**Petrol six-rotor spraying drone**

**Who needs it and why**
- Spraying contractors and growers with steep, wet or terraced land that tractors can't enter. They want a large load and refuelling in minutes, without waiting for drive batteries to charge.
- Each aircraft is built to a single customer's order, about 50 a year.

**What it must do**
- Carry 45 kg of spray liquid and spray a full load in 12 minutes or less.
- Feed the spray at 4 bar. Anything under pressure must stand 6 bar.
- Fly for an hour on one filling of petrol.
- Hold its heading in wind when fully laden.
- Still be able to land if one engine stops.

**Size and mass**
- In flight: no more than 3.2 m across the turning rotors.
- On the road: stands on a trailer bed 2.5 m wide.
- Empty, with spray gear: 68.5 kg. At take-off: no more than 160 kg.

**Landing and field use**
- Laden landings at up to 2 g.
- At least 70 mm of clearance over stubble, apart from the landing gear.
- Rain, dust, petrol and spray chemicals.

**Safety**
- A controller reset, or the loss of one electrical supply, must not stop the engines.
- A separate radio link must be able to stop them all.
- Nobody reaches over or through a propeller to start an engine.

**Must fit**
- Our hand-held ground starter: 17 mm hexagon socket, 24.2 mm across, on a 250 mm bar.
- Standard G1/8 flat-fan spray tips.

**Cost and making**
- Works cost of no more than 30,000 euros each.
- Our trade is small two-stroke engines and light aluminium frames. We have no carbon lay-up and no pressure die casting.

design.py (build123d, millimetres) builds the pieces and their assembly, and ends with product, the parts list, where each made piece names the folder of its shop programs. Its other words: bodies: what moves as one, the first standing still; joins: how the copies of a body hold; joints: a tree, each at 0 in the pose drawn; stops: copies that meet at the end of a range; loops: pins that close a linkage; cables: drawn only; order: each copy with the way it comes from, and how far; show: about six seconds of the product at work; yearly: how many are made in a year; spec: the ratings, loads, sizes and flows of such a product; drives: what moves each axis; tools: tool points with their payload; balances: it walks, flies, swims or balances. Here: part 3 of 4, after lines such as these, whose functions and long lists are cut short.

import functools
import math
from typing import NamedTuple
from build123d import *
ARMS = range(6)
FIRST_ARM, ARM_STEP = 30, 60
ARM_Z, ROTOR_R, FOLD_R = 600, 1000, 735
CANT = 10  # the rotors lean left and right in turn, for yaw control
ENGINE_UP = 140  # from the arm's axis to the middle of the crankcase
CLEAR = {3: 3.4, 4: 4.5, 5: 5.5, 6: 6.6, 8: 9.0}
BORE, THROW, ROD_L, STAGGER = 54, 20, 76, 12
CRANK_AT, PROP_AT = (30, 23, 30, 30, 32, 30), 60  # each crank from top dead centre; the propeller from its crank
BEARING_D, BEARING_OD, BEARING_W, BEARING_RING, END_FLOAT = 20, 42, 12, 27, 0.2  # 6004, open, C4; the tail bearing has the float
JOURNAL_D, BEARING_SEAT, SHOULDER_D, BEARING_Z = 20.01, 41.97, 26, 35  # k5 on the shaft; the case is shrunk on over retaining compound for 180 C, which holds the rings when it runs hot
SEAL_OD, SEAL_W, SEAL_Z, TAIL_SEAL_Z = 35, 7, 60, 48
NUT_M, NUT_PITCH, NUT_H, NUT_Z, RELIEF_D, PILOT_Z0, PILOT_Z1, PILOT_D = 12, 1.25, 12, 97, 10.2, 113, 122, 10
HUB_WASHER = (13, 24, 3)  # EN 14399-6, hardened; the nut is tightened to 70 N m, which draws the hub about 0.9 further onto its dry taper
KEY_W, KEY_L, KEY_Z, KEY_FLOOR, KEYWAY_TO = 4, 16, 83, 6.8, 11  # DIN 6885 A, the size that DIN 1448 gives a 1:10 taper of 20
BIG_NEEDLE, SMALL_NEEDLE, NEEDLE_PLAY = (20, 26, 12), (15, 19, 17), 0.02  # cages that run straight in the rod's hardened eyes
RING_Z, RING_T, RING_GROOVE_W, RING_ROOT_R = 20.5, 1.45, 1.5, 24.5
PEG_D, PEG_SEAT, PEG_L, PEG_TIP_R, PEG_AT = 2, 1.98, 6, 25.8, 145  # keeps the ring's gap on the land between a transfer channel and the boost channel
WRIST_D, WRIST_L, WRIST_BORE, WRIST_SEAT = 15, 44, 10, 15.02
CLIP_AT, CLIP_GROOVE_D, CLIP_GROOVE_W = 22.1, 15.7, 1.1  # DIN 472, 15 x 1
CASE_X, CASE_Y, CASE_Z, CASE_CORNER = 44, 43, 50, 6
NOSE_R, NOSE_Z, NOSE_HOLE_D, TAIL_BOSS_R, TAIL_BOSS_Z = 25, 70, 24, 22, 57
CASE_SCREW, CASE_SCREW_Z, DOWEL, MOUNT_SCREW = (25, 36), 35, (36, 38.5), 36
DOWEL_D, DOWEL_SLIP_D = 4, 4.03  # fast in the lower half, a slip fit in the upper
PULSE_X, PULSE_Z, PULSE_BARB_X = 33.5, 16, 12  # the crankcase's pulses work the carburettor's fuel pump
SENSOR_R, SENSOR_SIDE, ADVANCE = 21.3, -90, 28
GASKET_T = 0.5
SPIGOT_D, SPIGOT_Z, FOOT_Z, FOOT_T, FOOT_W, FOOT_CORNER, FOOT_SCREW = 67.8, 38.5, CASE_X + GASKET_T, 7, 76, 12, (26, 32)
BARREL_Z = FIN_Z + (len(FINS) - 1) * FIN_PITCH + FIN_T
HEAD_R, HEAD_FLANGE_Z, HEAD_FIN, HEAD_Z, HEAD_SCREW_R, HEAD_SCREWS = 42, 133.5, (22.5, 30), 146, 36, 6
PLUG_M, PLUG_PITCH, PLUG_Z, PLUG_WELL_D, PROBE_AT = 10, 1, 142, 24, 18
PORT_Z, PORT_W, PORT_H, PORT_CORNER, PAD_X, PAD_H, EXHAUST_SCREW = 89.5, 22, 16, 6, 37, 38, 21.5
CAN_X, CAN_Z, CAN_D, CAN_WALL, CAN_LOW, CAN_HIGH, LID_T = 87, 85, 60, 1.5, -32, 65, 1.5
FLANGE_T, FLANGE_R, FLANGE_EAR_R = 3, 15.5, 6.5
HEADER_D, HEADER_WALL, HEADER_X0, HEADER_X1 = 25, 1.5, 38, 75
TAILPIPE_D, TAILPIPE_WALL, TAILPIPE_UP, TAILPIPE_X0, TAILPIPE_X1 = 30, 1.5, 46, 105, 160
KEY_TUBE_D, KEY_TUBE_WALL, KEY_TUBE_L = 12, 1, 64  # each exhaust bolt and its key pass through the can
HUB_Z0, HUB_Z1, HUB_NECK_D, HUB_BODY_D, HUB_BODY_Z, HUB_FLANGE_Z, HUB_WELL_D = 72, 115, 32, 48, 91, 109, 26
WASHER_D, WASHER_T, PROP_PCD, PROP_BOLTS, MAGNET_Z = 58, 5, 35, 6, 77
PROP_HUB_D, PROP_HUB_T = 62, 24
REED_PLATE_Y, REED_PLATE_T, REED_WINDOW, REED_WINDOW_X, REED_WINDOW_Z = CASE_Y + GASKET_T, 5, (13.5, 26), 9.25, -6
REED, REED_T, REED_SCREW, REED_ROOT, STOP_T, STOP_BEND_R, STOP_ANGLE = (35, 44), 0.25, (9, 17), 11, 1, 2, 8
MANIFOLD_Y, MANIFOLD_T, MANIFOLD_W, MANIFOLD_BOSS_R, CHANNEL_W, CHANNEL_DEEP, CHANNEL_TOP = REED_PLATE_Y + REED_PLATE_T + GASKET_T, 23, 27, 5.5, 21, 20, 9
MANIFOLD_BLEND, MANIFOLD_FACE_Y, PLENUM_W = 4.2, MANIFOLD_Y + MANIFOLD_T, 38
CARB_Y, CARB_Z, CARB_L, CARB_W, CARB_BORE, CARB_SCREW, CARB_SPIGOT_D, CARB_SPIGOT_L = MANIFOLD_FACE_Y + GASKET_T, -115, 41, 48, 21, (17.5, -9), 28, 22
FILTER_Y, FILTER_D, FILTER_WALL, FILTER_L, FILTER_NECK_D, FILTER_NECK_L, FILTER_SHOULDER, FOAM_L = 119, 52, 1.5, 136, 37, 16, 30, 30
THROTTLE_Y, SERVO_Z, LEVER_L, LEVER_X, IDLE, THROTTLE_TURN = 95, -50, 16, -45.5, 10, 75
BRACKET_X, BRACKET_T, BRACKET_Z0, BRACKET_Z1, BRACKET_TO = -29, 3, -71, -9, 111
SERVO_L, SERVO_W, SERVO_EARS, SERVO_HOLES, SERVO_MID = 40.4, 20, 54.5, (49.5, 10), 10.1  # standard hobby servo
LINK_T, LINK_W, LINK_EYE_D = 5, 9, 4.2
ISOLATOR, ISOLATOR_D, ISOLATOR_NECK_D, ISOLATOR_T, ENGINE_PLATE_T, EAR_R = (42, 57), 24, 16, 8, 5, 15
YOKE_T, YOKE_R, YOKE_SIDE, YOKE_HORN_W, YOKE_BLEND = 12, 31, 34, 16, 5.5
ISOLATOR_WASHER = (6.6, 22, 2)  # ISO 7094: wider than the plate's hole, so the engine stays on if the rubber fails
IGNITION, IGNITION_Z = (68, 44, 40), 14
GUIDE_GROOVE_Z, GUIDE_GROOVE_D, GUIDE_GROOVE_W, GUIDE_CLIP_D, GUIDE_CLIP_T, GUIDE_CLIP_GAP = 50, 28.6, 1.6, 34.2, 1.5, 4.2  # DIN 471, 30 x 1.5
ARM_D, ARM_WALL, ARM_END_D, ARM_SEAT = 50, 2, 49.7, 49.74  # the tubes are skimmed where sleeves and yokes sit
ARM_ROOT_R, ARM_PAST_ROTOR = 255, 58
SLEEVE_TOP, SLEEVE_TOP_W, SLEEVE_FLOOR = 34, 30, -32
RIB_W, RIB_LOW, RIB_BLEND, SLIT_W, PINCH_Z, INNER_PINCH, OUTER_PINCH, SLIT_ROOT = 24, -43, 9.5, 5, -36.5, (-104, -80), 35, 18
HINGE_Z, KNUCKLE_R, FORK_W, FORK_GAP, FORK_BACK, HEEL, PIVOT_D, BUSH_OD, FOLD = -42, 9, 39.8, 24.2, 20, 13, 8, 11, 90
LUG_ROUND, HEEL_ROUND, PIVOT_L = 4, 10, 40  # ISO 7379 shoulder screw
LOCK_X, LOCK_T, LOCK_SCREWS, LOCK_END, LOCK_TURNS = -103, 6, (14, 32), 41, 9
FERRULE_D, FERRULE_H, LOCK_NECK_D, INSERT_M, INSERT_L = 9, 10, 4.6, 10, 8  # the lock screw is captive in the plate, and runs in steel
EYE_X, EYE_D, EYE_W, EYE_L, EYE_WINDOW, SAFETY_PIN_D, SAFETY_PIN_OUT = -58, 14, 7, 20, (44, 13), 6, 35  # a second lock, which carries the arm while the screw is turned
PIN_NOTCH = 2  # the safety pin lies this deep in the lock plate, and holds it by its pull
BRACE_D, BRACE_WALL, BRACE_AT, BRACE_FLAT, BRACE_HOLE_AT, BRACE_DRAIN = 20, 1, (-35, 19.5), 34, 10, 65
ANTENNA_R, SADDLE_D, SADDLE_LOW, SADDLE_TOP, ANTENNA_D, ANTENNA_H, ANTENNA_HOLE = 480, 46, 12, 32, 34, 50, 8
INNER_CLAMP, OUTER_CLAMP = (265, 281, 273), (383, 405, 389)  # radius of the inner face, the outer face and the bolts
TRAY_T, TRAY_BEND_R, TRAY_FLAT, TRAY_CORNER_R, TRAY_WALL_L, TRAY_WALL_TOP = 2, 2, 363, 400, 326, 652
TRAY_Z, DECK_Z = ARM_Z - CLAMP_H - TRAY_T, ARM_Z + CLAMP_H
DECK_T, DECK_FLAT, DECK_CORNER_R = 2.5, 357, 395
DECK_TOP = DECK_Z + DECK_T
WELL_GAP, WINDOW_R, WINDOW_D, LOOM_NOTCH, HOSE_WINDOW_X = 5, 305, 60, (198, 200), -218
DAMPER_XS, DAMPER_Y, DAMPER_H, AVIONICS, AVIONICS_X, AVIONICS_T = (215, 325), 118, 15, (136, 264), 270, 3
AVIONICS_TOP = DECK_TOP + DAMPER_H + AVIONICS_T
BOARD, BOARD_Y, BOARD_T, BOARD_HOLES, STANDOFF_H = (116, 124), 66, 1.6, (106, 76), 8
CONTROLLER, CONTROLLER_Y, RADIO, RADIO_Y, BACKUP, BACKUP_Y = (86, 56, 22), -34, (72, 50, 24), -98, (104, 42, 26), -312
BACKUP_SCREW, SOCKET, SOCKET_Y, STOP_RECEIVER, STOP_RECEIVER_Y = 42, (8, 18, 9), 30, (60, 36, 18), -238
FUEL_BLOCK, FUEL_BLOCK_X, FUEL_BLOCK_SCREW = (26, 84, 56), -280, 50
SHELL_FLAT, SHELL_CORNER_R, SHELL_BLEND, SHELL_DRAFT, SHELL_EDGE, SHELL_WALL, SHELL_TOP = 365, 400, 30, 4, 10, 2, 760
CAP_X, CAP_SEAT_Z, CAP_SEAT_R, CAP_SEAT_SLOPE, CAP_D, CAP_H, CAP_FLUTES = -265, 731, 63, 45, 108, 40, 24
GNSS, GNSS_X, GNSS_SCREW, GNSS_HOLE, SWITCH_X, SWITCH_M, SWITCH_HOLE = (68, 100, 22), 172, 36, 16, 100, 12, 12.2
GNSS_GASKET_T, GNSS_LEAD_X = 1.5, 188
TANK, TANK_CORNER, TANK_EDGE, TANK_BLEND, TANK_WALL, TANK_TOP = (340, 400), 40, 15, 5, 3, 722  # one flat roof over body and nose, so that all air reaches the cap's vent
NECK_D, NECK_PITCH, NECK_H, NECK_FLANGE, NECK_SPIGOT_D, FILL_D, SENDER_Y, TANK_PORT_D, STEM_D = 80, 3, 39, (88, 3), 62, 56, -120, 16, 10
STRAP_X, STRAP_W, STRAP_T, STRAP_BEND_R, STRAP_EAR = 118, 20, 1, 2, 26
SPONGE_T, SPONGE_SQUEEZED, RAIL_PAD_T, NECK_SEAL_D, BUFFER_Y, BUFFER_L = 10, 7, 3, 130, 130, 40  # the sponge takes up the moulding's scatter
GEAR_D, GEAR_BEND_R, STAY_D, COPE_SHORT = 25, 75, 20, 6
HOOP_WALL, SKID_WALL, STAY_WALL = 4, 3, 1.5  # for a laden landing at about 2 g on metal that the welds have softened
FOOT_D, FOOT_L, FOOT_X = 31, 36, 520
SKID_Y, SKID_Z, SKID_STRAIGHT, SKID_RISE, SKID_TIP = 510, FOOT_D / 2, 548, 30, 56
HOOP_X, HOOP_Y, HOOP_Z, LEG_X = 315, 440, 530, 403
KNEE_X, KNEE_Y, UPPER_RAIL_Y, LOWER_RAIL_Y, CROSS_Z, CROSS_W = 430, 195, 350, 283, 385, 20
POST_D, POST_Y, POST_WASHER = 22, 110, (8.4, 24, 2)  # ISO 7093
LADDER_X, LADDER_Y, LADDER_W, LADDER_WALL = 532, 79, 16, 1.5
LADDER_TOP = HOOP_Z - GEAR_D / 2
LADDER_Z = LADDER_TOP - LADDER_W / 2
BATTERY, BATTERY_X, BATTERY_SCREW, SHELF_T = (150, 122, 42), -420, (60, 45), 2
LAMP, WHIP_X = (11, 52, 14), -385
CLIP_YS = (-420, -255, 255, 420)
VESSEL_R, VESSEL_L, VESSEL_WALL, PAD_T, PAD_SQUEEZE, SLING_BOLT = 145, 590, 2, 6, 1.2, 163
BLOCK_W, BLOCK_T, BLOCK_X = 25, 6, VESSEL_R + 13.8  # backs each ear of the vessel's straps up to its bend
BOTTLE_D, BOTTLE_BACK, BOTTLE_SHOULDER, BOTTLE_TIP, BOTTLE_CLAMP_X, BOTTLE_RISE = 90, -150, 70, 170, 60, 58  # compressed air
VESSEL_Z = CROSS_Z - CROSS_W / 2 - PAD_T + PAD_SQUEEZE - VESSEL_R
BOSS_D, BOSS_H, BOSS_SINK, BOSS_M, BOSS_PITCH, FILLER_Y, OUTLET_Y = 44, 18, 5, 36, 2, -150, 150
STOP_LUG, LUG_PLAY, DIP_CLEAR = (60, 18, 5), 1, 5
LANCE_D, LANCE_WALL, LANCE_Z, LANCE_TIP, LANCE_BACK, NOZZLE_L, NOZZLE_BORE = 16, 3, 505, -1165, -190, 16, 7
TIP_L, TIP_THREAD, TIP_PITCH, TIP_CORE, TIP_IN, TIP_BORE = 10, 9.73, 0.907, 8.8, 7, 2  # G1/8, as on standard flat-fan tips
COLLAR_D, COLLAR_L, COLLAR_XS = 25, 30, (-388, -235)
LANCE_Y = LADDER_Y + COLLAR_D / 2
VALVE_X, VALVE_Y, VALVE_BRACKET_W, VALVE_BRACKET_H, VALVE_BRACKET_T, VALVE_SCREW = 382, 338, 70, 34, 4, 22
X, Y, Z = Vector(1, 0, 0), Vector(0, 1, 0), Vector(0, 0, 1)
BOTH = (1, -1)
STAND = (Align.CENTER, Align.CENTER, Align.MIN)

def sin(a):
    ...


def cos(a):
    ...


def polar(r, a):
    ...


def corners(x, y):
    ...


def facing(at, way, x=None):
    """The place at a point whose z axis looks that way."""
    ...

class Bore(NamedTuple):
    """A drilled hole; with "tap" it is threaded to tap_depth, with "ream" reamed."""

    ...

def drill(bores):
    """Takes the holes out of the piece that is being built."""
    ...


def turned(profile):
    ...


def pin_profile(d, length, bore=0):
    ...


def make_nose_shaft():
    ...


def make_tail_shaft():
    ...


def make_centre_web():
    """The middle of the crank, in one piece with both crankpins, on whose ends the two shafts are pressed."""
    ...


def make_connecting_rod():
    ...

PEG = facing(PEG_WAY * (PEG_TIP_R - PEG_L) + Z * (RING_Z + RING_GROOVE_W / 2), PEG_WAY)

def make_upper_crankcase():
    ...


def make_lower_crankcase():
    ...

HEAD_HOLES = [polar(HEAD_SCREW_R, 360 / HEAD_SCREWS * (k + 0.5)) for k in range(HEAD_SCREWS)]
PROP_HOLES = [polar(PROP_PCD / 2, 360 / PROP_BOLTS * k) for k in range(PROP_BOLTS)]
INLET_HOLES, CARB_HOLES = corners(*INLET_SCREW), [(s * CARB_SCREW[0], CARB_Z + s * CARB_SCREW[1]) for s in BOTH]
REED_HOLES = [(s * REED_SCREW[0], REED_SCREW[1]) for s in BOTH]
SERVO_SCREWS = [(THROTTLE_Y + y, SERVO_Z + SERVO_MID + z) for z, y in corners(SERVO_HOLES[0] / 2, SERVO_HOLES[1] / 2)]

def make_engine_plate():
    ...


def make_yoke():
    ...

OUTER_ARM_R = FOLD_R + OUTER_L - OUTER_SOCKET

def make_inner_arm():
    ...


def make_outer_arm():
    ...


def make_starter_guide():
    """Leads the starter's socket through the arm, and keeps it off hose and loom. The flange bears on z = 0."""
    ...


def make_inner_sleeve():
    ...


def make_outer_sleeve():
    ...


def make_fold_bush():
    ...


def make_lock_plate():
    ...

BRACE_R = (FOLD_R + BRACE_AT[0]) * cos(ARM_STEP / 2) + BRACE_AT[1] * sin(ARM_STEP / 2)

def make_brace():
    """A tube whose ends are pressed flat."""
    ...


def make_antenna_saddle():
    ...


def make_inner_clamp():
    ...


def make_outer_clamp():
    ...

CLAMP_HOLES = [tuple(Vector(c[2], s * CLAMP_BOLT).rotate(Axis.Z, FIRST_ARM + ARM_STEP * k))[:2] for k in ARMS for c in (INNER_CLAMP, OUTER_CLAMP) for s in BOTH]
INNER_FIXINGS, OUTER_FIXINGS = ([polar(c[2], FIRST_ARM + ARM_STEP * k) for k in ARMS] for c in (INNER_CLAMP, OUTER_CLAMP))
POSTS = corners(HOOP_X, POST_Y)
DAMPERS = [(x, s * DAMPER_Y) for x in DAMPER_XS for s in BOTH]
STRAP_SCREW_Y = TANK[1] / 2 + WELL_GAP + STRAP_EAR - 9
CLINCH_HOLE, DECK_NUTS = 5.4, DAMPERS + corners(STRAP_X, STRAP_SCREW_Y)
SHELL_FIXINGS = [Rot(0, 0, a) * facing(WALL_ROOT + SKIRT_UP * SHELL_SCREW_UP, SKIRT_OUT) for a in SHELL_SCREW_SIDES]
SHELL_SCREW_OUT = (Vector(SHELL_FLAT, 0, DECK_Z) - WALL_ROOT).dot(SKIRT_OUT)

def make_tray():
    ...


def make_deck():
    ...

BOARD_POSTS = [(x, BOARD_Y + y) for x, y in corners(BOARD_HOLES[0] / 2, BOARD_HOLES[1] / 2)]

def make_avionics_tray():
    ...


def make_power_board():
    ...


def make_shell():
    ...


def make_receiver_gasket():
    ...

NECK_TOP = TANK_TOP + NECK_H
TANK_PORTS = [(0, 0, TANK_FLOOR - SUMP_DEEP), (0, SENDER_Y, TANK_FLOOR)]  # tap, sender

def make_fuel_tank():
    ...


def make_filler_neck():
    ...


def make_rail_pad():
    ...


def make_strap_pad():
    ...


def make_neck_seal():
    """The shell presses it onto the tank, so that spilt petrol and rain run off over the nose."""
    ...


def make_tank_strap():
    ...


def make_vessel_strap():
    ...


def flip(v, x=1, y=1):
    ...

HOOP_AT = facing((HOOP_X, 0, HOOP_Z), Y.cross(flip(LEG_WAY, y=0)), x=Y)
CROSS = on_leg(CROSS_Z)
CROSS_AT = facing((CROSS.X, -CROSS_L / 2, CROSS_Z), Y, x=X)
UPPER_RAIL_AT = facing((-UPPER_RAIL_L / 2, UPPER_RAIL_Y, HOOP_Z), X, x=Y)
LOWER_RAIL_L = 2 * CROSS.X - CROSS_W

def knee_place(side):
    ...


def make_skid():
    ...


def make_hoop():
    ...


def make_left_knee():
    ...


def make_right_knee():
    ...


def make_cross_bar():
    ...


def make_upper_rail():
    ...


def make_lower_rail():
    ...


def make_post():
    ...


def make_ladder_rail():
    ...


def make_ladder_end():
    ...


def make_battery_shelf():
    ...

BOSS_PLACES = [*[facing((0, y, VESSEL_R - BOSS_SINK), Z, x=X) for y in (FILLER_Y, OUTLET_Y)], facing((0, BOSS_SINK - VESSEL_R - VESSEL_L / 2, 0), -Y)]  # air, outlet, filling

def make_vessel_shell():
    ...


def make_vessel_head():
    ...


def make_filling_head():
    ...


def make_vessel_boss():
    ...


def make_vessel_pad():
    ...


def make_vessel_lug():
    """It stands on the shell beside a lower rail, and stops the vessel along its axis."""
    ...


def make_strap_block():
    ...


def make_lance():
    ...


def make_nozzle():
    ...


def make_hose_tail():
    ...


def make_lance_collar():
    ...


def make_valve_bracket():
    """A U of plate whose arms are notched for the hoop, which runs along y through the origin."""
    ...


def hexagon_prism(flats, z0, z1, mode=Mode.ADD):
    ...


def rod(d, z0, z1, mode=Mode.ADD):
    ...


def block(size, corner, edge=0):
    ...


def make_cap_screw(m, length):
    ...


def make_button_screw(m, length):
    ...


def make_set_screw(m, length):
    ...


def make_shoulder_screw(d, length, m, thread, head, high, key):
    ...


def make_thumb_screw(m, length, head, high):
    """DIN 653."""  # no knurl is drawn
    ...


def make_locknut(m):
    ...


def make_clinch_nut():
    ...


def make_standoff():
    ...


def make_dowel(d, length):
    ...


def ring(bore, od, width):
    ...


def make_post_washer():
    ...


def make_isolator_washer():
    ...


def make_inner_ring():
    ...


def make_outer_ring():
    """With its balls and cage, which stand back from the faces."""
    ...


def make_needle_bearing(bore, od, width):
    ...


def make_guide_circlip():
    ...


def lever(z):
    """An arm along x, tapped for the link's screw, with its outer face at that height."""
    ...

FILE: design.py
def make_servo_case():
    with BuildPart() as part:
        with Locations((-SERVO_MID, 0, -26.7)):
            add(block((SERVO_L, SERVO_W, 36.7), 1))
        with Locations((-SERVO_MID, 0)):
            add(block((SERVO_EARS, SERVO_W, 2.5), 1.6))
        rod(13, 10, 11.6)
        drill([Bore((0, 0, 9.6), Z, 6, 2), *[Bore((x - SERVO_MID, y, 0), Z, 3.3, 2.5) for x, y in corners(SERVO_HOLES[0] / 2, SERVO_HOLES[1] / 2)]])  # eyelets in its 4.4 holes
    return part.part


def make_servo_output():
    with BuildPart() as part:
        rod(5.9, 9.7, 15)
        add(lever(BRACKET_X - LEVER_X))
    return part.part


def make_filter_foam():
    return turned(pin_profile(FILTER_D - 2 * FILTER_WALL + 2, FOAM_L))  # squeezed in, and drawn against the can's shoulder


def make_isolator():
    """One half of a mount, with its shoulder on z = 0; the steel sleeves of two halves meet in the middle of the plate."""
    r, neck, middle = ISOLATOR_D / 2, ISOLATOR_NECK_D / 2, -ENGINE_PLATE_T / 2
    return turned([(CLEAR[6] / 2, middle), (neck, middle), (neck, 0), (r, 0), (r, ISOLATOR_T - 2), (r - 2, ISOLATOR_T), (CLEAR[6] / 2, ISOLATOR_T)])


def make_ignition():
    with BuildPart() as part:
        add(block((IGNITION[0], IGNITION[2], IGNITION[1]), 4, 2))
        add(block((2 * ISOLATOR[0] + 14, 14, 3), 4))
        drill([Bore((s * ISOLATOR[0], 0, 0), Z, CLEAR[4], 3) for s in BOTH])
    return part.part


def make_lock_screw():
    with BuildPart() as part:
        add(make_thumb_screw(LOCK_NECK_D, LOCK_SCREW_L, 24, 5))
        rod(6, -LOCK_SCREW_L, -FERRULE_H - 1)
    return part.part


def make_lock_ferrule():
    """Its lip is closed round the screw's neck."""
    bore, lip, under = 3.1, LOCK_NECK_D / 2 + 0.1, FERRULE_H - 1.5
    return turned([(bore, 0.2 - LOCK_T), (FERRULE_D / 2, 0.2 - LOCK_T), (FERRULE_D / 2, 0), (6.5, 0), (6.5, FERRULE_H), (lip, FERRULE_H), (lip, under), (bore, under)])


def make_lock_insert():
    return ring(6, INSERT_M, INSERT_L)


def make_lock_eye():
    with BuildPart() as part:
        Cylinder(EYE_D / 2, EYE_W, rotation=(90, 0, 0))
        rod(6, -EYE_L, -EYE_D / 3)
        drill([Bore((0, -EYE_W / 2, 0), Y, SAFETY_PIN_D, EYE_W)])
    return part.part


def make_safety_pin():
    """Its head lies beside the lock plate; its two balls are drawn in"""
    r, head = SAFETY_PIN_D / 2 - 0.03, SLEEVE_TOP_W / 2 + 0.5
    return turned([(0, -head), (r - 1, -head), (r, 1 - head), (r, head), (5, head), (5, head + 9), (2.5, head + 9), (2.5, head + 12), (0, head + 12)])


def make_arm_grommet():
    r = ARM_D / 2
    return turned([(12, -10), (r - ARM_WALL + 0.6, -10), (r - ARM_WALL + 0.6, 0), (r, 0), (r, 2), (r - 2, 4), (12, 4)])


def make_heading_antenna():
    r = ANTENNA_D / 2
    return turned([(0, -6), (6, -6), (6, 0), (r, 0), (r, ANTENNA_H - 5), (r - 1.5, ANTENNA_H - 1.5), (r - 5, ANTENNA_H), (0, ANTENNA_H)])


def make_filler_cap():
    with BuildPart() as part:
        add(turned([(0, 0), (CAP_D / 2, 0), (CAP_D / 2, 6), (CAP_D / 2 - 5, CAP_H - 3), (CAP_D / 2 - 8, CAP_H), (0, CAP_H)]))
        with Locations((0, 0, 6)), PolarLocations(CAP_D / 2 + 0.5, CAP_FLUTES):
            Cylinder(4, CAP_H, align=STAND, mode=Mode.SUBTRACT)
        drill([Bore((0, 0, 0), Z, NECK_D, NECK_TOP - CAP_Z), Bore((0, 0, 0), Z, 6, CAP_H)])  # thread, vent
    return part.part


def make_tank_bush():
    """Its lip springs out above the tank's floor, z = 0; the stem squeezes its wall by a fifth."""
    r, bore = TANK_PORT_D / 2 + 0.4, STEM_D / 2 - 0.3
    return turned([(bore, -3), (12, -3), (12, 0), (r, 0), (r, TANK_WALL), (r + 1.5, TANK_WALL), (r - 1, 8), (bore, 8)])


def make_tank_buffer():
    """It grips the well's edge, z = 0, and its nose presses on the tank."""
    with BuildPart() as part:
        with BuildSketch(Plane.XZ):
            with Locations((0, WELL_GAP + 0.5 - 8)):
                SlotOverall(16, 6.5, rotation=90)
            Rectangle(1.8, 16, align=(Align.CENTER, Align.MAX), mode=Mode.SUBTRACT)
        extrude(amount=BUFFER_L / 2, both=True)
    return part.part


def tank_stem(length):
    """From the bush's flange up, with a barb above the bush."""
    r = STEM_D / 2
    return turned([(0, -3), (r, -3), (r, 8), (r + 0.7, 8), (r - 1, 12), (r - 1, length), (0, length)])


def make_fuel_tap():
    with BuildPart() as part:
        add(tank_stem(20))
        rod(24, -6, -3)
        rod(16, -26, -6)
        with Locations(facing((0, 0, -16), -X)):
            Cylinder(3.5, 22, align=STAND)
        with Locations((0, 0, -29)):
            Box(6, 30, 6)
    return part.part


def make_level_sender():
    with BuildPart() as part:
        add(tank_stem(190))
        rod(28, -15, -3)
    return part.part


FUEL_OUTLETS = [(s * y, z) for s in BOTH for y, z in ((32, 20), (21, 29), (10, 38))]


def make_fuel_manifold():
    with BuildPart() as part:
        add(block(FUEL_BLOCK, 3, 2))
        add(block((FUEL_BLOCK[0], 2 * FUEL_BLOCK_SCREW + 12, 6), 3))
        with Locations(*[facing((FUEL_BLOCK[0] / 2, y, z), X) for y, z in FUEL_OUTLETS]):
            Cylinder(2, 10, align=STAND)
        with Locations(facing((FUEL_BLOCK[0] / 2, 0, 16), X)):
            Cylinder(3.5, 10, align=STAND)
        drill([Bore((0, s * FUEL_BLOCK_SCREW, 0), Z, 4, 6) for s in BOTH])
    return part.part


def make_damper():
    with BuildPart() as part:
        rod(15, 0, DAMPER_H)
        rod(4, -10, 0)
        rod(4, DAMPER_H - 6, DAMPER_H, Mode.SUBTRACT)
    return part.part


def make_flight_controller():
    return block(CONTROLLER, 5, 2)


def make_radio():
    with BuildPart() as part:
        add(block(RADIO, 4, 2))
        rod(34, RADIO[2] - 3, RADIO[2], Mode.SUBTRACT)  # fan
        rod(14, RADIO[2] - 3, RADIO[2])
    return part.part

def make_backup_battery():
    with BuildPart() as part:
        add(block(BACKUP, 4, 2))
        with Locations(((BACKUP[0] + SOCKET[0]) / 2, 0, BACKUP[2] / 2)):
            Box(*SOCKET)
        drill([Bore((s * BACKUP_SCREW, 0, 0), Z, 4, 8) for s in BOTH])
    return part.part


def make_stop_receiver():
    return block(STOP_RECEIVER, 4, 2)


def make_main_battery():
    with BuildPart() as part:
        add(block(BATTERY, 4, 1.5))
        with Locations((-32, 0, BATTERY[2])):
            Box(6, 42, 8, mode=Mode.SUBTRACT)  # charge gauge
        with Locations(((BATTERY[0] + SOCKET[0]) / 2, SOCKET_Y, 6)):
            Box(*SOCKET)
        drill([Bore((x, y, 0), Z, 4, 8) for x, y in corners(*BATTERY_SCREW)])
    return part.part


def make_satellite_receiver():
    with BuildPart() as part:
        add(block(GNSS, 8, 4))
        drill([Bore((0, s * GNSS_SCREW, 0), Z, 4, 8) for s in BOTH])
    return part.part


def make_safety_switch():
    return turned([(0, -22), (5, -22), (5, -8), (SWITCH_M / 2, -8), (SWITCH_M / 2, 0), (11, 0), (10, 2), (6, 2), (6, 5), (0, 5)])


def make_switch_nut():
    with BuildPart() as part:
        hexagon_prism(14, 0, 2)
        rod(SWITCH_M, 0, 2, Mode.SUBTRACT)
    return part.part


def make_tail_lamp():
    return block((LAMP[1], LAMP[2], LAMP[0]), 3, 2)


def make_radio_antenna():
    return turned([(0, 0), (7, 0), (7, 5), (4, 8), (4, 36), (8, 38), (8, 44), (0, 44)])


def make_hose_clip():
    with BuildPart() as part:
        add(block((20, 16, 3), 2))
        add(block((10, 16, 20), 1))
        drill([Bore((-5, 0, 11), X, 10.5, 10)])
    return part.part


def make_skid_foot():
    return turned(pin_profile(FOOT_D, FOOT_L, GEAR_D - 0.7))  # stretched over the skid


def make_skid_cap():
    with BuildPart() as part:
        Sphere(GEAR_D / 2, arc_size1=0, align=None)
        rod(GEAR_D - 2 * SKID_WALL + 0.6, -14, 0)
    return part.part


def vessel_plug():
    rod(BOSS_M, -14, 0)
    rod(BOSS_D - 2, 0, 3)
    hexagon_prism(27, 3, 13)


def make_filler_plug():
    with BuildPart() as part:
        vessel_plug()
        rod(8, 13, 30)  # air coupling and relief valve
    return part.part


def make_outlet_elbow():
    """It sits on top of the vessel, and draws from the bottom through its dip tube."""
    dip = 2 * VESSEL_R - VESSEL_WALL + BOSS_H - BOSS_SINK - DIP_CLEAR
    with BuildPart() as part:
        vessel_plug()
        rod(16, 13, 30)
        rod(10, -dip, -14)
        with Locations(facing((0, 0, 22), X)):
            Cylinder(4, 22, align=STAND)
        drill([Bore((0, 0, -dip), Z, 7, dip + 26), Bore((0, 0, 22), X, 6, 22)])
    return part.part


def make_filling_coupling():
    with BuildPart() as part:
        vessel_plug()
        add(turned([(0, 13), (12, 13), (12, 20), (10, 22), (10, 25), (12, 27), (12, 33), (10, 35), (0, 35)]))
    return part.part


def make_spray_tip():
    with BuildPart() as part:
        rod(TIP_THREAD, -TIP_IN, 0)
        hexagon_prism(13, 0, TIP_L - 4)
        rod(10, TIP_L - 4, TIP_L)
        drill([Bore((0, 0, -TIP_IN), Z, 5, TIP_IN + TIP_L - 3), Bore((0, 0, 0), Z, TIP_BORE, TIP_L)])
        with BuildSketch(Plane.YZ):  # the notch that spreads the jet into a level fan
            Polygon((0, TIP_L - 2.5), (1.4, TIP_L), (-1.4, TIP_L), align=None)
        extrude(amount=5, both=True, mode=Mode.SUBTRACT)
    return part.part


def make_air_bottle():
    """It lies along z, with its regulator and outlet at the top."""
    r = BOTTLE_D / 2
    with BuildPart() as part:
        rod(BOTTLE_D, BOTTLE_BACK, BOTTLE_SHOULDER + r)
        fillet(part.edges().filter_by(GeomType.CIRCLE), r - 12)
        rod(32, BOTTLE_SHOULDER + r, BOTTLE_TIP - 10)
        rod(8, BOTTLE_TIP - 10, BOTTLE_TIP)
    return part.part


def make_bottle_clamp():
    """Its boss stands on z = 0; the bottle lies along x."""
    with BuildPart() as part:
        rod(14, 0, BOTTLE_RISE - BOTTLE_D / 2)
        with Locations(facing((0, 0, BOTTLE_RISE), X)):
            Cylinder(BOTTLE_D / 2 + 3, 20)
        with Locations((0, 0, BOTTLE_RISE)):
            Box(20, BOTTLE_D + 34, 8)  # the ears of its two halves
        drill([Bore((-10, 0, BOTTLE_RISE), X, BOTTLE_D, 20), Bore((0, 0, 0), Z, 6, 10)])
    return part.part


def make_spray_valve():
    """Its foot lies on z = 0; x runs along the hoop, and both ports look toward -y."""
    with BuildPart() as part:
        add(block((2 * VALVE_SCREW + 12, VALVE_BRACKET_H, 4), 3))
        add(block((34, 30, 18), 2))
        add(turned([(0, 18), (14, 18), (14, 34), (9, 40), (0, 40)]))
        with Locations(*[facing((s * 9, -15, 11), -Y) for s in BOTH]):
            Cylinder(4, 12, align=STAND)
        drill([Bore((s * VALVE_SCREW, 0, 0), Z, CLEAR[4], 4) for s in BOTH])
    return part.part


# ================================================================ where everything sits
def hand(k):
    """1 where the rotor turns anticlockwise, seen from above."""
    return 1 if k % 2 == 0 else -1


def arm(k):
    return Rot(0, 0, FIRST_ARM + ARM_STEP * k) * Pos(0, 0, ARM_Z)


def fold(k):
    return arm(k) * Pos(FOLD_R, 0, 0)


def canted(k):
    return arm(k) * Rot(hand(k) * CANT, 0, 0)


def engine(k):
    """Every other engine is turned about, so that its filter lies on the low side."""
    return canted(k) * Pos(ROTOR_R, 0, ENGINE_UP) * Rot(0, 0, 90 + 90 * hand(k))


def crank(k):
    return engine(k) * Rot(0, 0, CRANK_AT[k])


def rod_swing(k):
    return math.degrees(math.asin(THROW * sin(CRANK_AT[k]) / ROD_L))


def rods(k):
    return [engine(k) * Rot(0, 0, 90 - 90 * s) * Pos(*polar(THROW, CRANK_AT[k]), s * STAGGER) * Rot(0, 0, -rod_swing(k)) for s in BOTH]


def pistons(k):
    return [engine(k) * barrel * Pos(0, 0, THROW * cos(CRANK_AT[k]) + ROD_L * cos(rod_swing(k))) for barrel in CYLINDERS]


def per_pair(frames, *places):
    return [frame * at for k in ARMS for frame in frames(k) for at in places]


def per(frame, *places):
    return [frame(k) * at for k in ARMS for at in places]


def per_cylinder(*places):
    return per(engine, *[c * at for c in CYLINDERS for at in places])


def from_both_plates(points):
    """Screws from under the tray, then from over the deck."""
    return [facing((x, y, z), way) for z, way in ((TRAY_Z, -Z), (DECK_TOP, Z)) for x, y in points]


def inlet(y):
    return facing((0, y, 0), -Y, x=X)


HERE, OVER = Location(), Rot(0, 180, 0)
CYLINDERS = [facing((0, 0, s * STAGGER), s * X, x=s * Y) for s in BOTH]
BEARINGS = [Pos(0, 0, BEARING_Z), Pos(0, 0, BEARING_Z + BEARING_W), OVER * Pos(0, 0, BEARING_Z)]
SILENCER = facing((CAN_X, CAN_LOW, CAN_Z), Y, x=X)
MOUNT_Z = -CASE_Z - ENGINE_PLATE_T
ISOLATORS = [facing((x, y, z), way) for z, way in ((MOUNT_Z, -Z), (-CASE_Z, Z)) for x, y in corners(*ISOLATOR)]
LEVER_WAY = Vector(0, *polar(1, -THROTTLE_TURN / 2))
LINK_PINS = [Vector(LEVER_X, THROTTLE_Y, z) + LEVER_WAY * LEVER_L for z in (SERVO_Z, CARB_Z)]
FILTER = facing((0, FILTER_Y, CARB_Z), Y, x=X)
IGNITION_AT = facing((0, -YOKE_SIDE, IGNITION_Z - ENGINE_UP), -Y, x=X)
GUIDE_AT = Pos(0, 0, -ENGINE_UP - ARM_END_D / 2)
SENSORS = [engine(k) * Rot(0, 0, SENSOR_SIDE - hand(k) * ADVANCE) * Pos(SENSOR_R, 0, NOSE_Z) for k in ARMS]
PROPELLER = Pos(0, 0, HUB_Z1) * Rot(0, 0, PROP_AT)
ANTENNA_ARMS = (1, 4)
TURNED = [HERE, Rot(0, 0, 180)]
SKIDS = [facing((0, s * SKID_Y, SKID_Z), Y, x=X) for s in BOTH]
SKID_END = Vector(SKID_STRAIGHT + GEAR_BEND_R * sin(SKID_RISE) + SKID_TIP * cos(SKID_RISE), 0, SKID_Z + GEAR_BEND_R * (1 - cos(SKID_RISE)) + SKID_TIP * sin(SKID_RISE))
VESSEL = Pos(0, 0, VESSEL_Z)
VESSEL_ENDS = [VESSEL * facing((0, s * (VESSEL_L / 2 + VESSEL_R - VESSEL_WALL), 0), -s * Y) for s in BOTH]
SLING_BOLTS = corners(SLING_BOLT, LOWER_RAIL_Y)
BOTTLE_Z = CROSS_Z + CROSS_W / 2 + BOTTLE_RISE
LANCE_COLLARS = [facing((x + COLLAR_L / 2, LANCE_Y, LANCE_Z), -X, x=Z) for x in COLLAR_XS]
VALVE = facing((VALVE_X, VALVE_Y, HOOP_Z), X, x=Y)
BOARD_AT = Pos(AVIONICS_X, BOARD_Y, AVIONICS_TOP + STANDOFF_H)
CAP_Z = CAP_SEAT_Z + 2
SAFETY_PIN_Z, LOCK_SCREW_L = SLEEVE_TOP + LOCK_T - PIN_NOTCH + SAFETY_PIN_D / 2 + 0.1, FERRULE_H + LOCK_T + INSERT_L
WELL_EDGES = [*[((x, y), -X * x) for x, y in corners(TANK[0] / 2 + WELL_GAP, BUFFER_Y)], *[((0, s * (TANK[1] / 2 + WELL_GAP)), -s * Y) for s in BOTH]]
SHELF_Z = LADDER_TOP - LADDER_W - SHELF_T

PLACES = {
    # undercarriage
    "Hoop": [t * HOOP_AT for t in TURNED],
    "Upper rail": [t * UPPER_RAIL_AT for t in TURNED],
    "Cross bar": [t * CROSS_AT for t in TURNED],
    "Lower rail": [facing((-LOWER_RAIL_L / 2, s * LOWER_RAIL_Y, CROSS_Z), X, x=Z) for s in BOTH],
    "Skid": SKIDS,
    "Left knee": [t * knee_place(1) for t in TURNED],
    "Right knee": [t * knee_place(-1) for t in TURNED],
    "Post": [Pos(x, y, HOOP_Z + COPE_SHORT) for x, y in POSTS],
    "Ladder rail": [facing((-LADDER_X, s * (LADDER_Y - LADDER_W / 2), LADDER_Z), X, x=Y) for s in BOTH],
    "Ladder end": [facing((s * (LADDER_X - LADDER_W / 2), LADDER_W - LADDER_Y, LADDER_Z), Y, x=X) for s in BOTH],
    "Battery shelf": [Pos(BATTERY_X, 0, SHELF_Z)],
    "Lance collar": LANCE_COLLARS,
    "Valve bracket": [Pos(HOOP_X, VALVE_Y, HOOP_Z)],
    "Skid foot": [facing((x - math.copysign(FOOT_L / 2, x), y, SKID_Z), X * x) for x, y in corners(FOOT_X, SKID_Y)],
    "Skid cap": [facing(flip(SKID_END, x) + Y * y, (x * cos(SKID_RISE), 0, sin(SKID_RISE))) for x, y in corners(1, SKID_Y)],
    "Hose clip": [facing((CROSS.X + CROSS_W / 2, y, CROSS_Z), X, x=Y) for y in CLIP_YS],
    "Tail lamp": [facing((LADDER_X, 0, LADDER_Z), X, x=Y)],
    "Radio antenna": [facing((WHIP_X, -LADDER_Y, LADDER_Z), -Y)],
    "Main battery": [Pos(BATTERY_X, 0, SHELF_Z + SHELF_T)],
    "Battery screw": [facing((BATTERY_X + x, y, SHELF_Z), -Z) for x, y in corners(*BATTERY_SCREW)],
    # spray gear
    "Vessel shell": [VESSEL],
    "Vessel head": VESSEL_ENDS[:1],
    "Filling head": VESSEL_ENDS[1:],
    "Vessel boss": [VESSEL * at for at in BOSS_PLACES],
    "Vessel lug": [VESSEL * t * facing((0, LOWER_RAIL_Y - CROSS_W / 2 - LUG_PLAY, 0), -Y, x=X) for t in TURNED],
    "Filler plug": [VESSEL * BOSS_PLACES[0] * Pos(0, 0, BOSS_H)],
    "Outlet elbow": [VESSEL * BOSS_PLACES[1] * Pos(0, 0, BOSS_H)],
    "Filling coupling": [VESSEL * BOSS_PLACES[2] * Pos(0, 0, BOSS_H)],
    "Vessel pad": [Pos(0, s * LOWER_RAIL_Y, CROSS_Z - CROSS_W / 2 - PAD_T) for s in BOTH],
    "Vessel strap": [Pos(0, s * LOWER_RAIL_Y, VESSEL_Z - VESSEL_R) * OVER for s in BOTH],
    "Strap bolt": [Pos(x, y, CROSS_Z - CROSS_W / 2 + STAY_WALL) for x, y in SLING_BOLTS],
    "Strap block": [facing((x, y - STRAP_W / 2, CROSS_Z - CROSS_W / 2 - STRAP_T - BLOCK_T / 2), Y, x=X * x) for x, y in corners(BLOCK_X, LOWER_RAIL_Y)],
    "Strap nut": [Pos(x, y, CROSS_Z - CROSS_W / 2 - STRAP_T - BLOCK_T) * OVER for x, y in SLING_BOLTS],
    "Bottle clamp": [Pos(s * BOTTLE_CLAMP_X, -LOWER_RAIL_Y, CROSS_Z + CROSS_W / 2) for s in BOTH],
    "Bottle screw": [Pos(s * BOTTLE_CLAMP_X, -LOWER_RAIL_Y, CROSS_Z + CROSS_W / 2 - STAY_WALL) * OVER for s in BOTH],
    "Air bottle": [facing((0, -LOWER_RAIL_Y, BOTTLE_Z), X)],
    "Lance": [facing((LANCE_BACK, LANCE_Y, LANCE_Z), -X)],
    "Nozzle": [facing((LANCE_TIP + TIP_L + NOZZLE_L, LANCE_Y, LANCE_Z), -X)],
    "Spray tip": [facing((LANCE_TIP + TIP_L, LANCE_Y, LANCE_Z), -X, x=Y)],
    "Hose tail": [facing((LANCE_BACK, LANCE_Y, LANCE_Z), X)],
    "Lance screw": [at * facing((0, LANCE_D / 2 + 5, COLLAR_L / 2), Y) for at in LANCE_COLLARS],
    "Spray valve": [VALVE],
    "Valve screw": [VALVE * Pos(s * VALVE_SCREW, 0, 4) for s in BOTH],
    # centre frame
    "Tray": [HERE],
    "Clinch nut": [at * OVER for at in [*SHELL_FIXINGS, *[Pos(x, y, DECK_Z) for x, y in DECK_NUTS]]],
    "Post washer": [Pos(x, y, TRAY_Z + TRAY_T) for x, y in POSTS],
    "Post screw": [Pos(x, y, TRAY_Z + TRAY_T + POST_WASHER[2]) for x, y in POSTS],
    "Fuel manifold": [Pos(FUEL_BLOCK_X, 0, TRAY_Z + TRAY_T)],
    "Manifold screw": [Pos(FUEL_BLOCK_X, s * FUEL_BLOCK_SCREW, TRAY_Z) * OVER for s in BOTH],
    "Inner clamp": per(arm, *[Pos(INNER_CLAMP[0], 0, 0) * Rot(a, 0, 0) for a in (180, 0)]),
    "Outer clamp": per(arm, *[Pos(OUTER_CLAMP[0], 0, 0) * Rot(a, 0, 0) for a in (180, 0)]),
    "Inner arm": [arm(k) * facing((ARM_ROOT_R, 0, 0), X, x=Z if k in ANTENNA_ARMS else -Z) for k in ARMS],
    "Deck": [Pos(0, 0, DECK_Z)],
    "Clamp bolt": [Pos(x, y, DECK_TOP) for x, y in CLAMP_HOLES],
    "Clamp nut": [Pos(x, y, TRAY_Z) * OVER for x, y in CLAMP_HOLES],
    "Arm pin screw": from_both_plates(INNER_FIXINGS),
    "Clamp screw": from_both_plates(OUTER_FIXINGS),
    "Fuel tank": [HERE],
    "Filler neck": [Pos(CAP_X, 0, TANK_TOP)],
    "Tank bush": [Pos(at) for at in TANK_PORTS],
    "Fuel tap": [Pos(TANK_PORTS[0])],
    "Level sender": [Pos(TANK_PORTS[1])],
    "Neck seal": [Pos(CAP_X, 0, TANK_TOP)],
    "Rail pad": [Pos(0, s * (LADDER_Y - LADDER_W / 2), LADDER_TOP) for s in BOTH],
    "Tank buffer": [facing((*at, z), way, x=Z) for z in (TRAY_Z + TRAY_T / 2, DECK_Z + DECK_T / 2) for at, way in WELL_EDGES],
    "Strap pad": [Pos(s * STRAP_X, 0, TANK_TOP + SPONGE_SQUEEZED - SPONGE_T) * Rot(0, 0, 90) for s in BOTH],
    "Tank strap": [Pos(s * STRAP_X, 0, TANK_TOP + SPONGE_SQUEEZED) * Rot(0, 0, 90) for s in BOTH],
    "Tank strap screw": [Pos(x, y, DECK_TOP + STRAP_T) for x, y in corners(STRAP_X, STRAP_SCREW_Y)],
    "Damper": [Pos(x, y, DECK_TOP) for x, y in DAMPERS],
    "Avionics tray": [Pos(AVIONICS_X, 0, DECK_TOP + DAMPER_H)],
    "Damper screw": [Pos(x, y, AVIONICS_TOP) for x, y in DAMPERS],
    "Standoff": [Pos(AVIONICS_X + x, y, AVIONICS_TOP) for x, y in BOARD_POSTS],
    "Power board": [BOARD_AT],
    "Board screw": [Pos(AVIONICS_X + x, y, AVIONICS_TOP + STANDOFF_H + BOARD_T) for x, y in BOARD_POSTS],
    "Flight controller": [Pos(AVIONICS_X, CONTROLLER_Y, AVIONICS_TOP)],
    "Radio": [Pos(AVIONICS_X, RADIO_Y, AVIONICS_TOP)],
    "Stop receiver": [Pos(0, STOP_RECEIVER_Y, DECK_TOP)],
    "Backup battery": [facing((0, BACKUP_Y, TRAY_Z), -Z, x=X)],
    "Backup screw": [Pos(s * BACKUP_SCREW, BACKUP_Y, TRAY_Z + TRAY_T) for s in BOTH],
    "Shell": [HERE],
    "Receiver gasket": [Pos(GNSS_X, 0, SHELL_TOP)],
    "Satellite receiver": [Pos(GNSS_X, 0, SHELL_TOP + GNSS_GASKET_T)],
    "Receiver screw": [Pos(GNSS_X, s * GNSS_SCREW, SHELL_TOP - SHELL_WALL) * OVER for s in BOTH],
    "Safety switch": [Pos(SWITCH_X, 0, SHELL_TOP)],
    "Switch nut": [Pos(SWITCH_X, 0, SHELL_TOP - SHELL_WALL) * OVER],
    "Shell screw": [at * Pos(0, 0, SHELL_SCREW_OUT) for at in SHELL_FIXINGS],
    "Filler cap": [Pos(CAP_X, 0, CAP_Z)],
    # arms
    "Antenna saddle": [arm(k) * Pos(ANTENNA_R, 0, 0) for k in ANTENNA_ARMS],
    "Heading antenna": [arm(k) * Pos(ANTENNA_R, 0, SADDLE_TOP) for k in ANTENNA_ARMS],
    "Inner sleeve": per(fold, HERE),
    "Inner pinch screw": per(fold, *[facing((x, RIB_W / 2, PINCH_Z), Y) for x in INNER_PINCH]),
    "Lock insert": per(fold, Pos(LOCK_X, 0, SLEEVE_TOP - INSERT_L)),
    "Lock eye": per(fold, Pos(EYE_X, 0, SAFETY_PIN_Z)),
    "Safety pin": per(fold, facing((EYE_X, 0, SAFETY_PIN_Z), -Y, x=X)),
    "Brace": per(arm, Rot(0, 0, ARM_STEP / 2) * Pos(BRACE_R, 0, SLEEVE_FLOOR - BRACE_WALL) * Rot(0, 0, 90)),
    "Brace screw": per(fold, *[Pos(BRACE_AT[0], s * BRACE_AT[1], SLEEVE_FLOOR - 2 * BRACE_WALL) * OVER for s in BOTH]),
    "Outer sleeve": per(fold, HERE),
    "Fold bush": per(fold, facing((0, -RIB_W / 2, HINGE_Z), Y)),
    "Pivot screw": per(fold, facing((0, -FORK_W / 2, HINGE_Z), -Y)),
    "Pivot nut": per(fold, facing((0, PIVOT_L - FORK_W / 2, HINGE_Z), Y)),
    "Outer arm": per(canted, facing((OUTER_ARM_R, 0, 0), X, x=Z)),
    "Outer pinch screw": per(fold, facing((OUTER_PINCH, RIB_W / 2, PINCH_Z), Y)),
    "Lock plate": per(fold, Pos(0, 0, SLEEVE_TOP)),
    "Lock plate screw": per(fold, *[Pos(x, 0, SLEEVE_TOP + LOCK_T) for x in LOCK_SCREWS]),
    "Lock ferrule": per(fold, Pos(LOCK_X, 0, SLEEVE_TOP + LOCK_T)),
    "Lock screw": per(fold, Pos(LOCK_X, 0, SLEEVE_TOP + LOCK_T + FERRULE_H)),
    "Arm grommet": per(arm, facing((ROTOR_R + ARM_PAST_ROTOR, 0, 0), X)),
    "Yoke": per(engine, *[Pos(s * ISOLATOR[0], 0, -ENGINE_UP) for s in BOTH]),
    "Yoke pinch screw": per(engine, *[facing((s * ISOLATOR[0], RIB_W / 2, PINCH_Z - ENGINE_UP), Y) for s in BOTH]),
    "Yoke pin screw": per(engine, *[Pos(s * ISOLATOR[0], 0, SLEEVE_TOP - ENGINE_UP) for s in BOTH]),
    "Starter guide": per(engine, GUIDE_AT),
    "Guide circlip": per(engine, GUIDE_AT * Pos(0, 0, GUIDE_GROOVE_Z) * Rot(0, 0, 90)),
    "Ignition": per(engine, IGNITION_AT),
    "Ignition screw": per(engine, *[IGNITION_AT * Pos(s * ISOLATOR[0], 0, 3) for s in BOTH]),
    "Engine plate": per(engine, Pos(0, 0, MOUNT_Z)),
    "Engine screw": per(engine, *[Pos(x, y, MOUNT_Z) * OVER for x, y in corners(MOUNT_SCREW, MOUNT_SCREW)]),
    "Isolator": per(engine, *ISOLATORS),
    "Isolator washer": per(engine, *[at * Pos(0, 0, ISOLATOR_T) for at in ISOLATORS]),
    "Isolator bolt": per(engine, *[Pos(x, y, ISOLATOR_T + ISOLATOR_WASHER[2] - CASE_Z) for x, y in corners(*ISOLATOR)]),
    # engines
    "Centre web": per(crank, HERE),
    "Connecting rod": per_pair(rods, HERE),
    "Big end bearing": per_pair(rods, Pos(0, 0, -BIG_NEEDLE[2] / 2)),
    "Small end bearing": per_pair(rods, Pos(ROD_L, 0, -SMALL_NEEDLE[2] / 2)),
    "Nose shaft": per(crank, HERE),
    "Tail shaft": per(crank, OVER),
    "Main bearing inner ring": per(engine, *BEARINGS),
    "Main bearing outer ring": per(engine, *BEARINGS),
    "Lower crankcase": per(engine, OVER),
    "Dowel": per(engine, *[Pos(s * DOWEL[0], s * DOWEL[1], -8) for s in BOTH]),
    "Upper crankcase": per(engine, HERE),
    "Shaft seal": per(engine, Pos(0, 0, SEAL_Z), OVER * Pos(0, 0, TAIL_SEAL_Z)),
    "Case screw": per(engine, *[Pos(x, y, CASE_SCREW_Z) for x, y in corners(*CASE_SCREW)]),
    "Piston": per_pair(pistons, HERE),
    "Piston ring": per_pair(pistons, Pos(0, 0, RING_Z + 0.02) * Rot(0, 0, PEG_AT)),
    "Ring peg": per_pair(pistons, PEG),
    "Wrist pin": per_pair(pistons, facing((0, -WRIST_L / 2, 0), Y)),
    "Circlip": per_pair(pistons, *[facing((0, s * (CLIP_AT + 0.05), 0), s * Y) for s in BOTH]),
    "Foot gasket": per_cylinder(Pos(0, 0, CASE_X)),
    "Cylinder": per_cylinder(HERE),
    "Foot screw": per_cylinder(*[Pos(x, y, FOOT_Z + FOOT_T) for x, y in corners(*FOOT_SCREW)]),
    "Head gasket": per_cylinder(Pos(0, 0, BARREL_Z)),
    "Cylinder head": per_cylinder(HERE),
    "Head screw": per_cylinder(*[Pos(x, y, HEAD_FLANGE_Z) for x, y in HEAD_HOLES]),
    "Spark plug": per_cylinder(Pos(0, 0, PLUG_Z)),
    "Plug cap": per_cylinder(Pos(0, 0, PLUG_Z)),
    "Temperature probe": per(engine, CYLINDERS[1] * Pos(0, -PROBE_AT, HEAD_Z)),
    "Exhaust gasket": per_cylinder(facing((PAD_X, 0, PORT_Z), X, x=Y)),
    "Exhaust flange": per_cylinder(facing((PAD_X + GASKET_T, 0, PORT_Z), X, x=Y)),
    "Header pipe": per_cylinder(facing((HEADER_X0, 0, PORT_Z), X)),
    "Silencer can": per_cylinder(SILENCER),
    "Silencer lid": per_cylinder(SILENCER * OVER, SILENCER * Pos(0, 0, CAN_HIGH - CAN_LOW)),
    "Tailpipe": per_cylinder(facing((TAILPIPE_X0, TAILPIPE_UP, CAN_Z), X)),
    "Key tube": per_cylinder(*[facing((CAN_X - KEY_TUBE_L / 2, s * EXHAUST_SCREW, PORT_Z), X) for s in BOTH]),
    "Exhaust bolt": per_cylinder(*[facing((PAD_X + GASKET_T + FLANGE_T, s * EXHAUST_SCREW, PORT_Z), X, x=Z) for s in BOTH]),
    "Hall sensor": SENSORS,
    "Sensor screw": [at * Pos(0, 0, 10) for at in SENSORS],
    "Key": per(crank, facing((-KEY_FLOOR, 0, KEY_Z), -X, x=Z)),
    "Propeller hub": per(crank, HERE),
    "Magnet": per(crank, facing((0, 3.1 - HUB_NECK_D / 2, MAGNET_Z), -Y)),
    "Hub washer": per(engine, Pos(0, 0, NUT_Z)),
    "Hub nut": per(engine, Pos(0, 0, NUT_Z + HUB_WASHER[2])),
    "Propeller CCW": [crank(k) * PROPELLER for k in ARMS if hand(k) > 0],
    "Propeller CW": [crank(k) * PROPELLER for k in ARMS if hand(k) < 0],
    "Propeller washer": per(crank, PROPELLER * Pos(0, 0, PROP_HUB_T)),
    "Propeller bolt": per(crank, *[PROPELLER * Pos(x, y, PROP_HUB_T + WASHER_T) for x, y in PROP_HOLES]),
    "Inlet gasket": per(engine, inlet(REED_PLATE_Y)),
    "Pulse nipple": per(engine, facing((PULSE_X, CASE_Y, PULSE_Z), Y)),
    "Reed plate": per(engine, inlet(REED_PLATE_Y + REED_PLATE_T)),
    "Reed": per(engine, inlet(REED_PLATE_Y)),
    "Reed stop": per(engine, inlet(REED_PLATE_Y - REED_T)),
    "Reed screw": per(engine, *[inlet(REED_PLATE_Y - REED_T - STOP_T) * Pos(x, y) for x, y in REED_HOLES]),
    "Manifold gasket": per(engine, inlet(MANIFOLD_Y)),
    "Manifold": per(engine, inlet(MANIFOLD_FACE_Y)),
    "Carburettor gasket": per(engine, inlet(CARB_Y)),
    "Servo bracket": per(engine, HERE),
    "Inlet screw": per(engine, *[facing((x, MANIFOLD_FACE_Y + (BRACKET_T if z < 0 else 0), z), Y) for x, z in INLET_HOLES]),
    "Carburettor body": per(engine, facing((0, CARB_Y, CARB_Z), Y, x=X)),
    "Carburettor throttle": per(engine, facing((0, THROTTLE_Y, CARB_Z), -X, x=LEVER_WAY)),
    "Carburettor screw": per(engine, *[facing((x, CARB_Y + CARB_L, z), Y) for x, z in CARB_HOLES]),
    "Filter can": per(engine, FILTER),
    "Filter foam": per(engine, FILTER * Pos(0, 0, FILTER_SHOULDER + 1)),
    "Filter screw": per(engine, FILTER * facing((0, -CARB_SPIGOT_D / 2 - 5, FILTER_NECK_L / 2), -Y)),
    "Servo case": per(engine, facing((BRACKET_X, THROTTLE_Y, SERVO_Z), -X, x=-Z)),
    "Servo output": per(engine, facing((BRACKET_X, THROTTLE_Y, SERVO_Z), -X, x=LEVER_WAY)),
    "Servo screw": per(engine, *[facing((BRACKET_X - 2.5, y, z), -X) for y, z in SERVO_SCREWS]),
    "Throttle link": per(engine, facing(LINK_PINS[0] - X * 0.5, -X, x=-Z)),

    "Link screw": per(engine, *[facing(at - X * (LINK_T + 1), -X) for at in LINK_PINS]),
}


def copies(name, piece):
    return [at * piece for at in PLACES[name]]


if __name__ == "__main__":
    assembly = Compound(children=[
        *copies("Hoop", make_hoop()),  # Hoop
        *copies("Upper rail", make_upper_rail()),  # Upper rail
        *copies("Cross bar", make_cross_bar()),  # Cross bar
        *copies("Lower rail", make_lower_rail()),  # Lower rail
        *copies("Skid", make_skid()),  # Skid
        *copies("Left knee", make_left_knee()),  # Left knee
        *copies("Right knee", make_right_knee()),  # Right knee
        *copies("Post", make_post()),  # Post
        *copies("Ladder rail", make_ladder_rail()),  # Ladder rail
        *copies("Ladder end", make_ladder_end()),  # Ladder end
        *copies("Battery shelf", make_battery_shelf()),  # Battery shelf
        *copies("Lance collar", make_lance_collar()),  # Lance collar
        *copies("Valve bracket", make_valve_bracket()),  # Valve bracket
        *copies("Skid foot", make_skid_foot()),  # Skid foot
        *copies("Skid cap", make_skid_cap()),  # Skid cap
        *copies("Hose clip", make_hose_clip()),  # Hose clip
        *copies("Tail lamp", make_tail_lamp()),  # Tail lamp
        *copies("Radio antenna", make_radio_antenna()),  # Radio antenna
        *copies("Main battery", make_main_battery()),  # Main battery
        *copies("Battery screw", make_cap_screw(4, 8)),  # Battery screw
        *copies("Vessel shell", make_vessel_shell()),  # Vessel shell
        *copies("Vessel head", make_vessel_head()),  # Vessel head
        *copies("Filling head", make_filling_head()),  # Filling head
        *copies("Vessel boss", make_vessel_boss()),  # Vessel boss
        *copies("Vessel lug", make_vessel_lug()),  # Vessel lug
        *copies("Filler plug", make_filler_plug()),  # Filler plug
        *copies("Outlet elbow", make_outlet_elbow()),  # Outlet elbow
        *copies("Filling coupling", make_filling_coupling()),  # Filling coupling
        *copies("Vessel pad", make_vessel_pad()),  # Vessel pad
        *copies("Vessel strap", make_vessel_strap()),  # Vessel strap
        *copies("Strap bolt", make_cap_screw(6, 20)),  # Strap bolt
        *copies("Strap nut", make_locknut(6)),  # Strap nut
        *copies("Strap block", make_strap_block()),  # Strap block
        *copies("Bottle clamp", make_bottle_clamp()),  # Bottle clamp
        *copies("Bottle screw", make_cap_screw(6, 10)),  # Bottle screw
        *copies("Air bottle", make_air_bottle()),  # Air bottle
        *copies("Lance", make_lance()),  # Lance
        *copies("Nozzle", make_nozzle()),  # Nozzle
        *copies("Spray tip", make_spray_tip()),  # Spray tip
        *copies("Hose tail", make_hose_tail()),  # Hose tail
        *copies("Lance screw", make_set_screw(4, 5)),  # Lance screw
        *copies("Spray valve", make_spray_valve()),  # Spray valve
        *copies("Valve screw", make_cap_screw(4, 8)),  # Valve screw
        *copies("Tray", make_tray()),  # Tray
        *copies("Clinch nut", make_clinch_nut()),  # Clinch nut
        *copies("Post screw", make_cap_screw(8, 16)),  # Post screw
        *copies("Post washer", make_post_washer()),  # Post washer
        *copies("Fuel manifold", make_fuel_manifold()),  # Fuel manifold
        *copies("Manifold screw", make_cap_screw(4, 8)),  # Manifold screw
        *copies("Inner clamp", make_inner_clamp()),  # Inner clamp
        *copies("Outer clamp", make_outer_clamp()),  # Outer clamp
        *copies("Inner arm", make_inner_arm()),  # Inner arm
        *copies("Deck", make_deck()),  # Deck
        *copies("Clamp bolt", make_cap_screw(6, 80)),  # Clamp bolt
        *copies("Clamp nut", make_locknut(6)),  # Clamp nut
        *copies("Arm pin screw", make_cap_screw(5, 12)),  # Arm pin screw
        *copies("Clamp screw", make_cap_screw(5, 8)),  # Clamp screw
        *copies("Fuel tank", make_fuel_tank()),  # Fuel tank
        *copies("Filler neck", make_filler_neck()),  # Filler neck
        *copies("Fuel tap", make_fuel_tap()),  # Fuel tap
        *copies("Tank bush", make_tank_bush()),  # Tank bush
        *copies("Level sender", make_level_sender()),  # Level sender
        *copies("Neck seal", make_neck_seal()),  # Neck seal
        *copies("Rail pad", make_rail_pad()),  # Rail pad
        *copies("Tank buffer", make_tank_buffer()),  # Tank buffer
        *copies("Strap pad", make_strap_pad()),  # Strap pad
        *copies("Tank strap", make_tank_strap()),  # Tank strap
        *copies("Tank strap screw", make_button_screw(4, 8)),  # Tank strap screw
        *copies("Damper", make_damper()),  # Damper
        *copies("Avionics tray", make_avionics_tray()),  # Avionics tray
        *copies("Damper screw", make_button_screw(4, 8)),  # Damper screw
        *copies("Standoff", make_standoff()),  # Standoff
        *copies("Power board", make_power_board()),  # Power board
        *copies("Board screw", make_button_screw(3, 6)),  # Board screw
        *copies("Flight controller", make_flight_controller()),  # Flight controller
        *copies("Radio", make_radio()),  # Radio
        *copies("Stop receiver", make_stop_receiver()),  # Stop receiver
        *copies("Backup battery", make_backup_battery()),  # Backup battery
        *copies("Backup screw", make_cap_screw(4, 8)),  # Backup screw
        *copies("Shell", make_shell()),  # Shell
        *copies("Receiver gasket", make_receiver_gasket()),  # Receiver gasket
        *copies("Satellite receiver", make_satellite_receiver()),  # Satellite receiver
        *copies("Receiver screw", make_button_screw(4, 10)),  # Receiver screw
        *copies("Safety switch", make_safety_switch()),  # Safety switch
        *copies("Switch nut", make_switch_nut()),  # Switch nut
        *copies("Shell screw", make_thumb_screw(4, 10, 16, 3.5)),  # Shell screw
        *copies("Filler cap", make_filler_cap()),  # Filler cap
        *copies("Antenna saddle", make_antenna_saddle()),  # Antenna saddle
        *copies("Heading antenna", make_heading_antenna()),  # Heading antenna
        *copies("Inner sleeve", make_inner_sleeve()),  # Inner sleeve
        *copies("Inner pinch screw", make_cap_screw(5, 25)),  # Inner pinch screw
        *copies("Lock insert", make_lock_insert()),  # Lock insert
        *copies("Lock eye", make_lock_eye()),  # Lock eye
        *copies("Safety pin", make_safety_pin()),  # Safety pin
        *copies("Brace", make_brace()),  # Brace
        *copies("Brace screw", make_cap_screw(6, 12)),  # Brace screw
        *copies("Outer sleeve", make_outer_sleeve()),  # Outer sleeve
        *copies("Fold bush", make_fold_bush()),  # Fold bush
        *copies("Pivot screw", make_shoulder_screw(PIVOT_D, PIVOT_L, 6, 11, 13, 5.5, 4)),  # Pivot screw
        *copies("Pivot nut", make_locknut(6)),  # Pivot nut
        *copies("Outer arm", make_outer_arm()),  # Outer arm
        *copies("Outer pinch screw", make_cap_screw(5, 25)),  # Outer pinch screw
        *copies("Lock plate", make_lock_plate()),  # Lock plate
        *copies("Lock plate screw", make_cap_screw(5, 20)),  # Lock plate screw
        *copies("Lock ferrule", make_lock_ferrule()),  # Lock ferrule
        *copies("Lock screw", make_lock_screw()),  # Lock screw
        *copies("Arm grommet", make_arm_grommet()),  # Arm grommet
        *copies("Yoke", make_yoke()),  # Yoke
        *copies("Yoke pinch screw", make_cap_screw(5, 25)),  # Yoke pinch screw
        *copies("Yoke pin screw", make_cap_screw(5, 12)),  # Yoke pin screw
        *copies("Starter guide", make_starter_guide()),  # Starter guide
        *copies("Guide circlip", make_guide_circlip()),  # Guide circlip
        *copies("Ignition", make_ignition()),  # Ignition
        *copies("Ignition screw", make_cap_screw(4, 10)),  # Ignition screw
        *copies("Engine plate", make_engine_plate()),  # Engine plate
        *copies("Engine screw", make_cap_screw(6, 16)),  # Engine screw
        *copies("Isolator", make_isolator()),  # Isolator
        *copies("Isolator washer", make_isolator_washer()),  # Isolator washer
        *copies("Isolator bolt", make_cap_screw(6, 40)),  # Isolator bolt
        *copies("Centre web", make_centre_web()),  # Centre web
        *copies("Connecting rod", make_connecting_rod()),  # Connecting rod
        *copies("Big end bearing", make_needle_bearing(*BIG_NEEDLE)),  # Big end bearing
        *copies("Small end bearing", make_needle_bearing(*SMALL_NEEDLE)),  # Small end bearing
        *copies("Nose shaft", make_nose_shaft()),  # Nose shaft
        *copies("Tail shaft", make_tail_shaft()),  # Tail shaft
        *copies("Main bearing inner ring", make_inner_ring()),  # Main bearing inner ring
        *copies("Main bearing outer ring", make_outer_ring()),  # Main bearing outer ring
        *copies("Lower crankcase", make_lower_crankcase()),  # Lower crankcase
        *copies("Dowel", make_dowel(DOWEL_D, 16)),  # Dowel
        *copies("Upper crankcase", make_upper_crankcase()),  # Upper crankcase
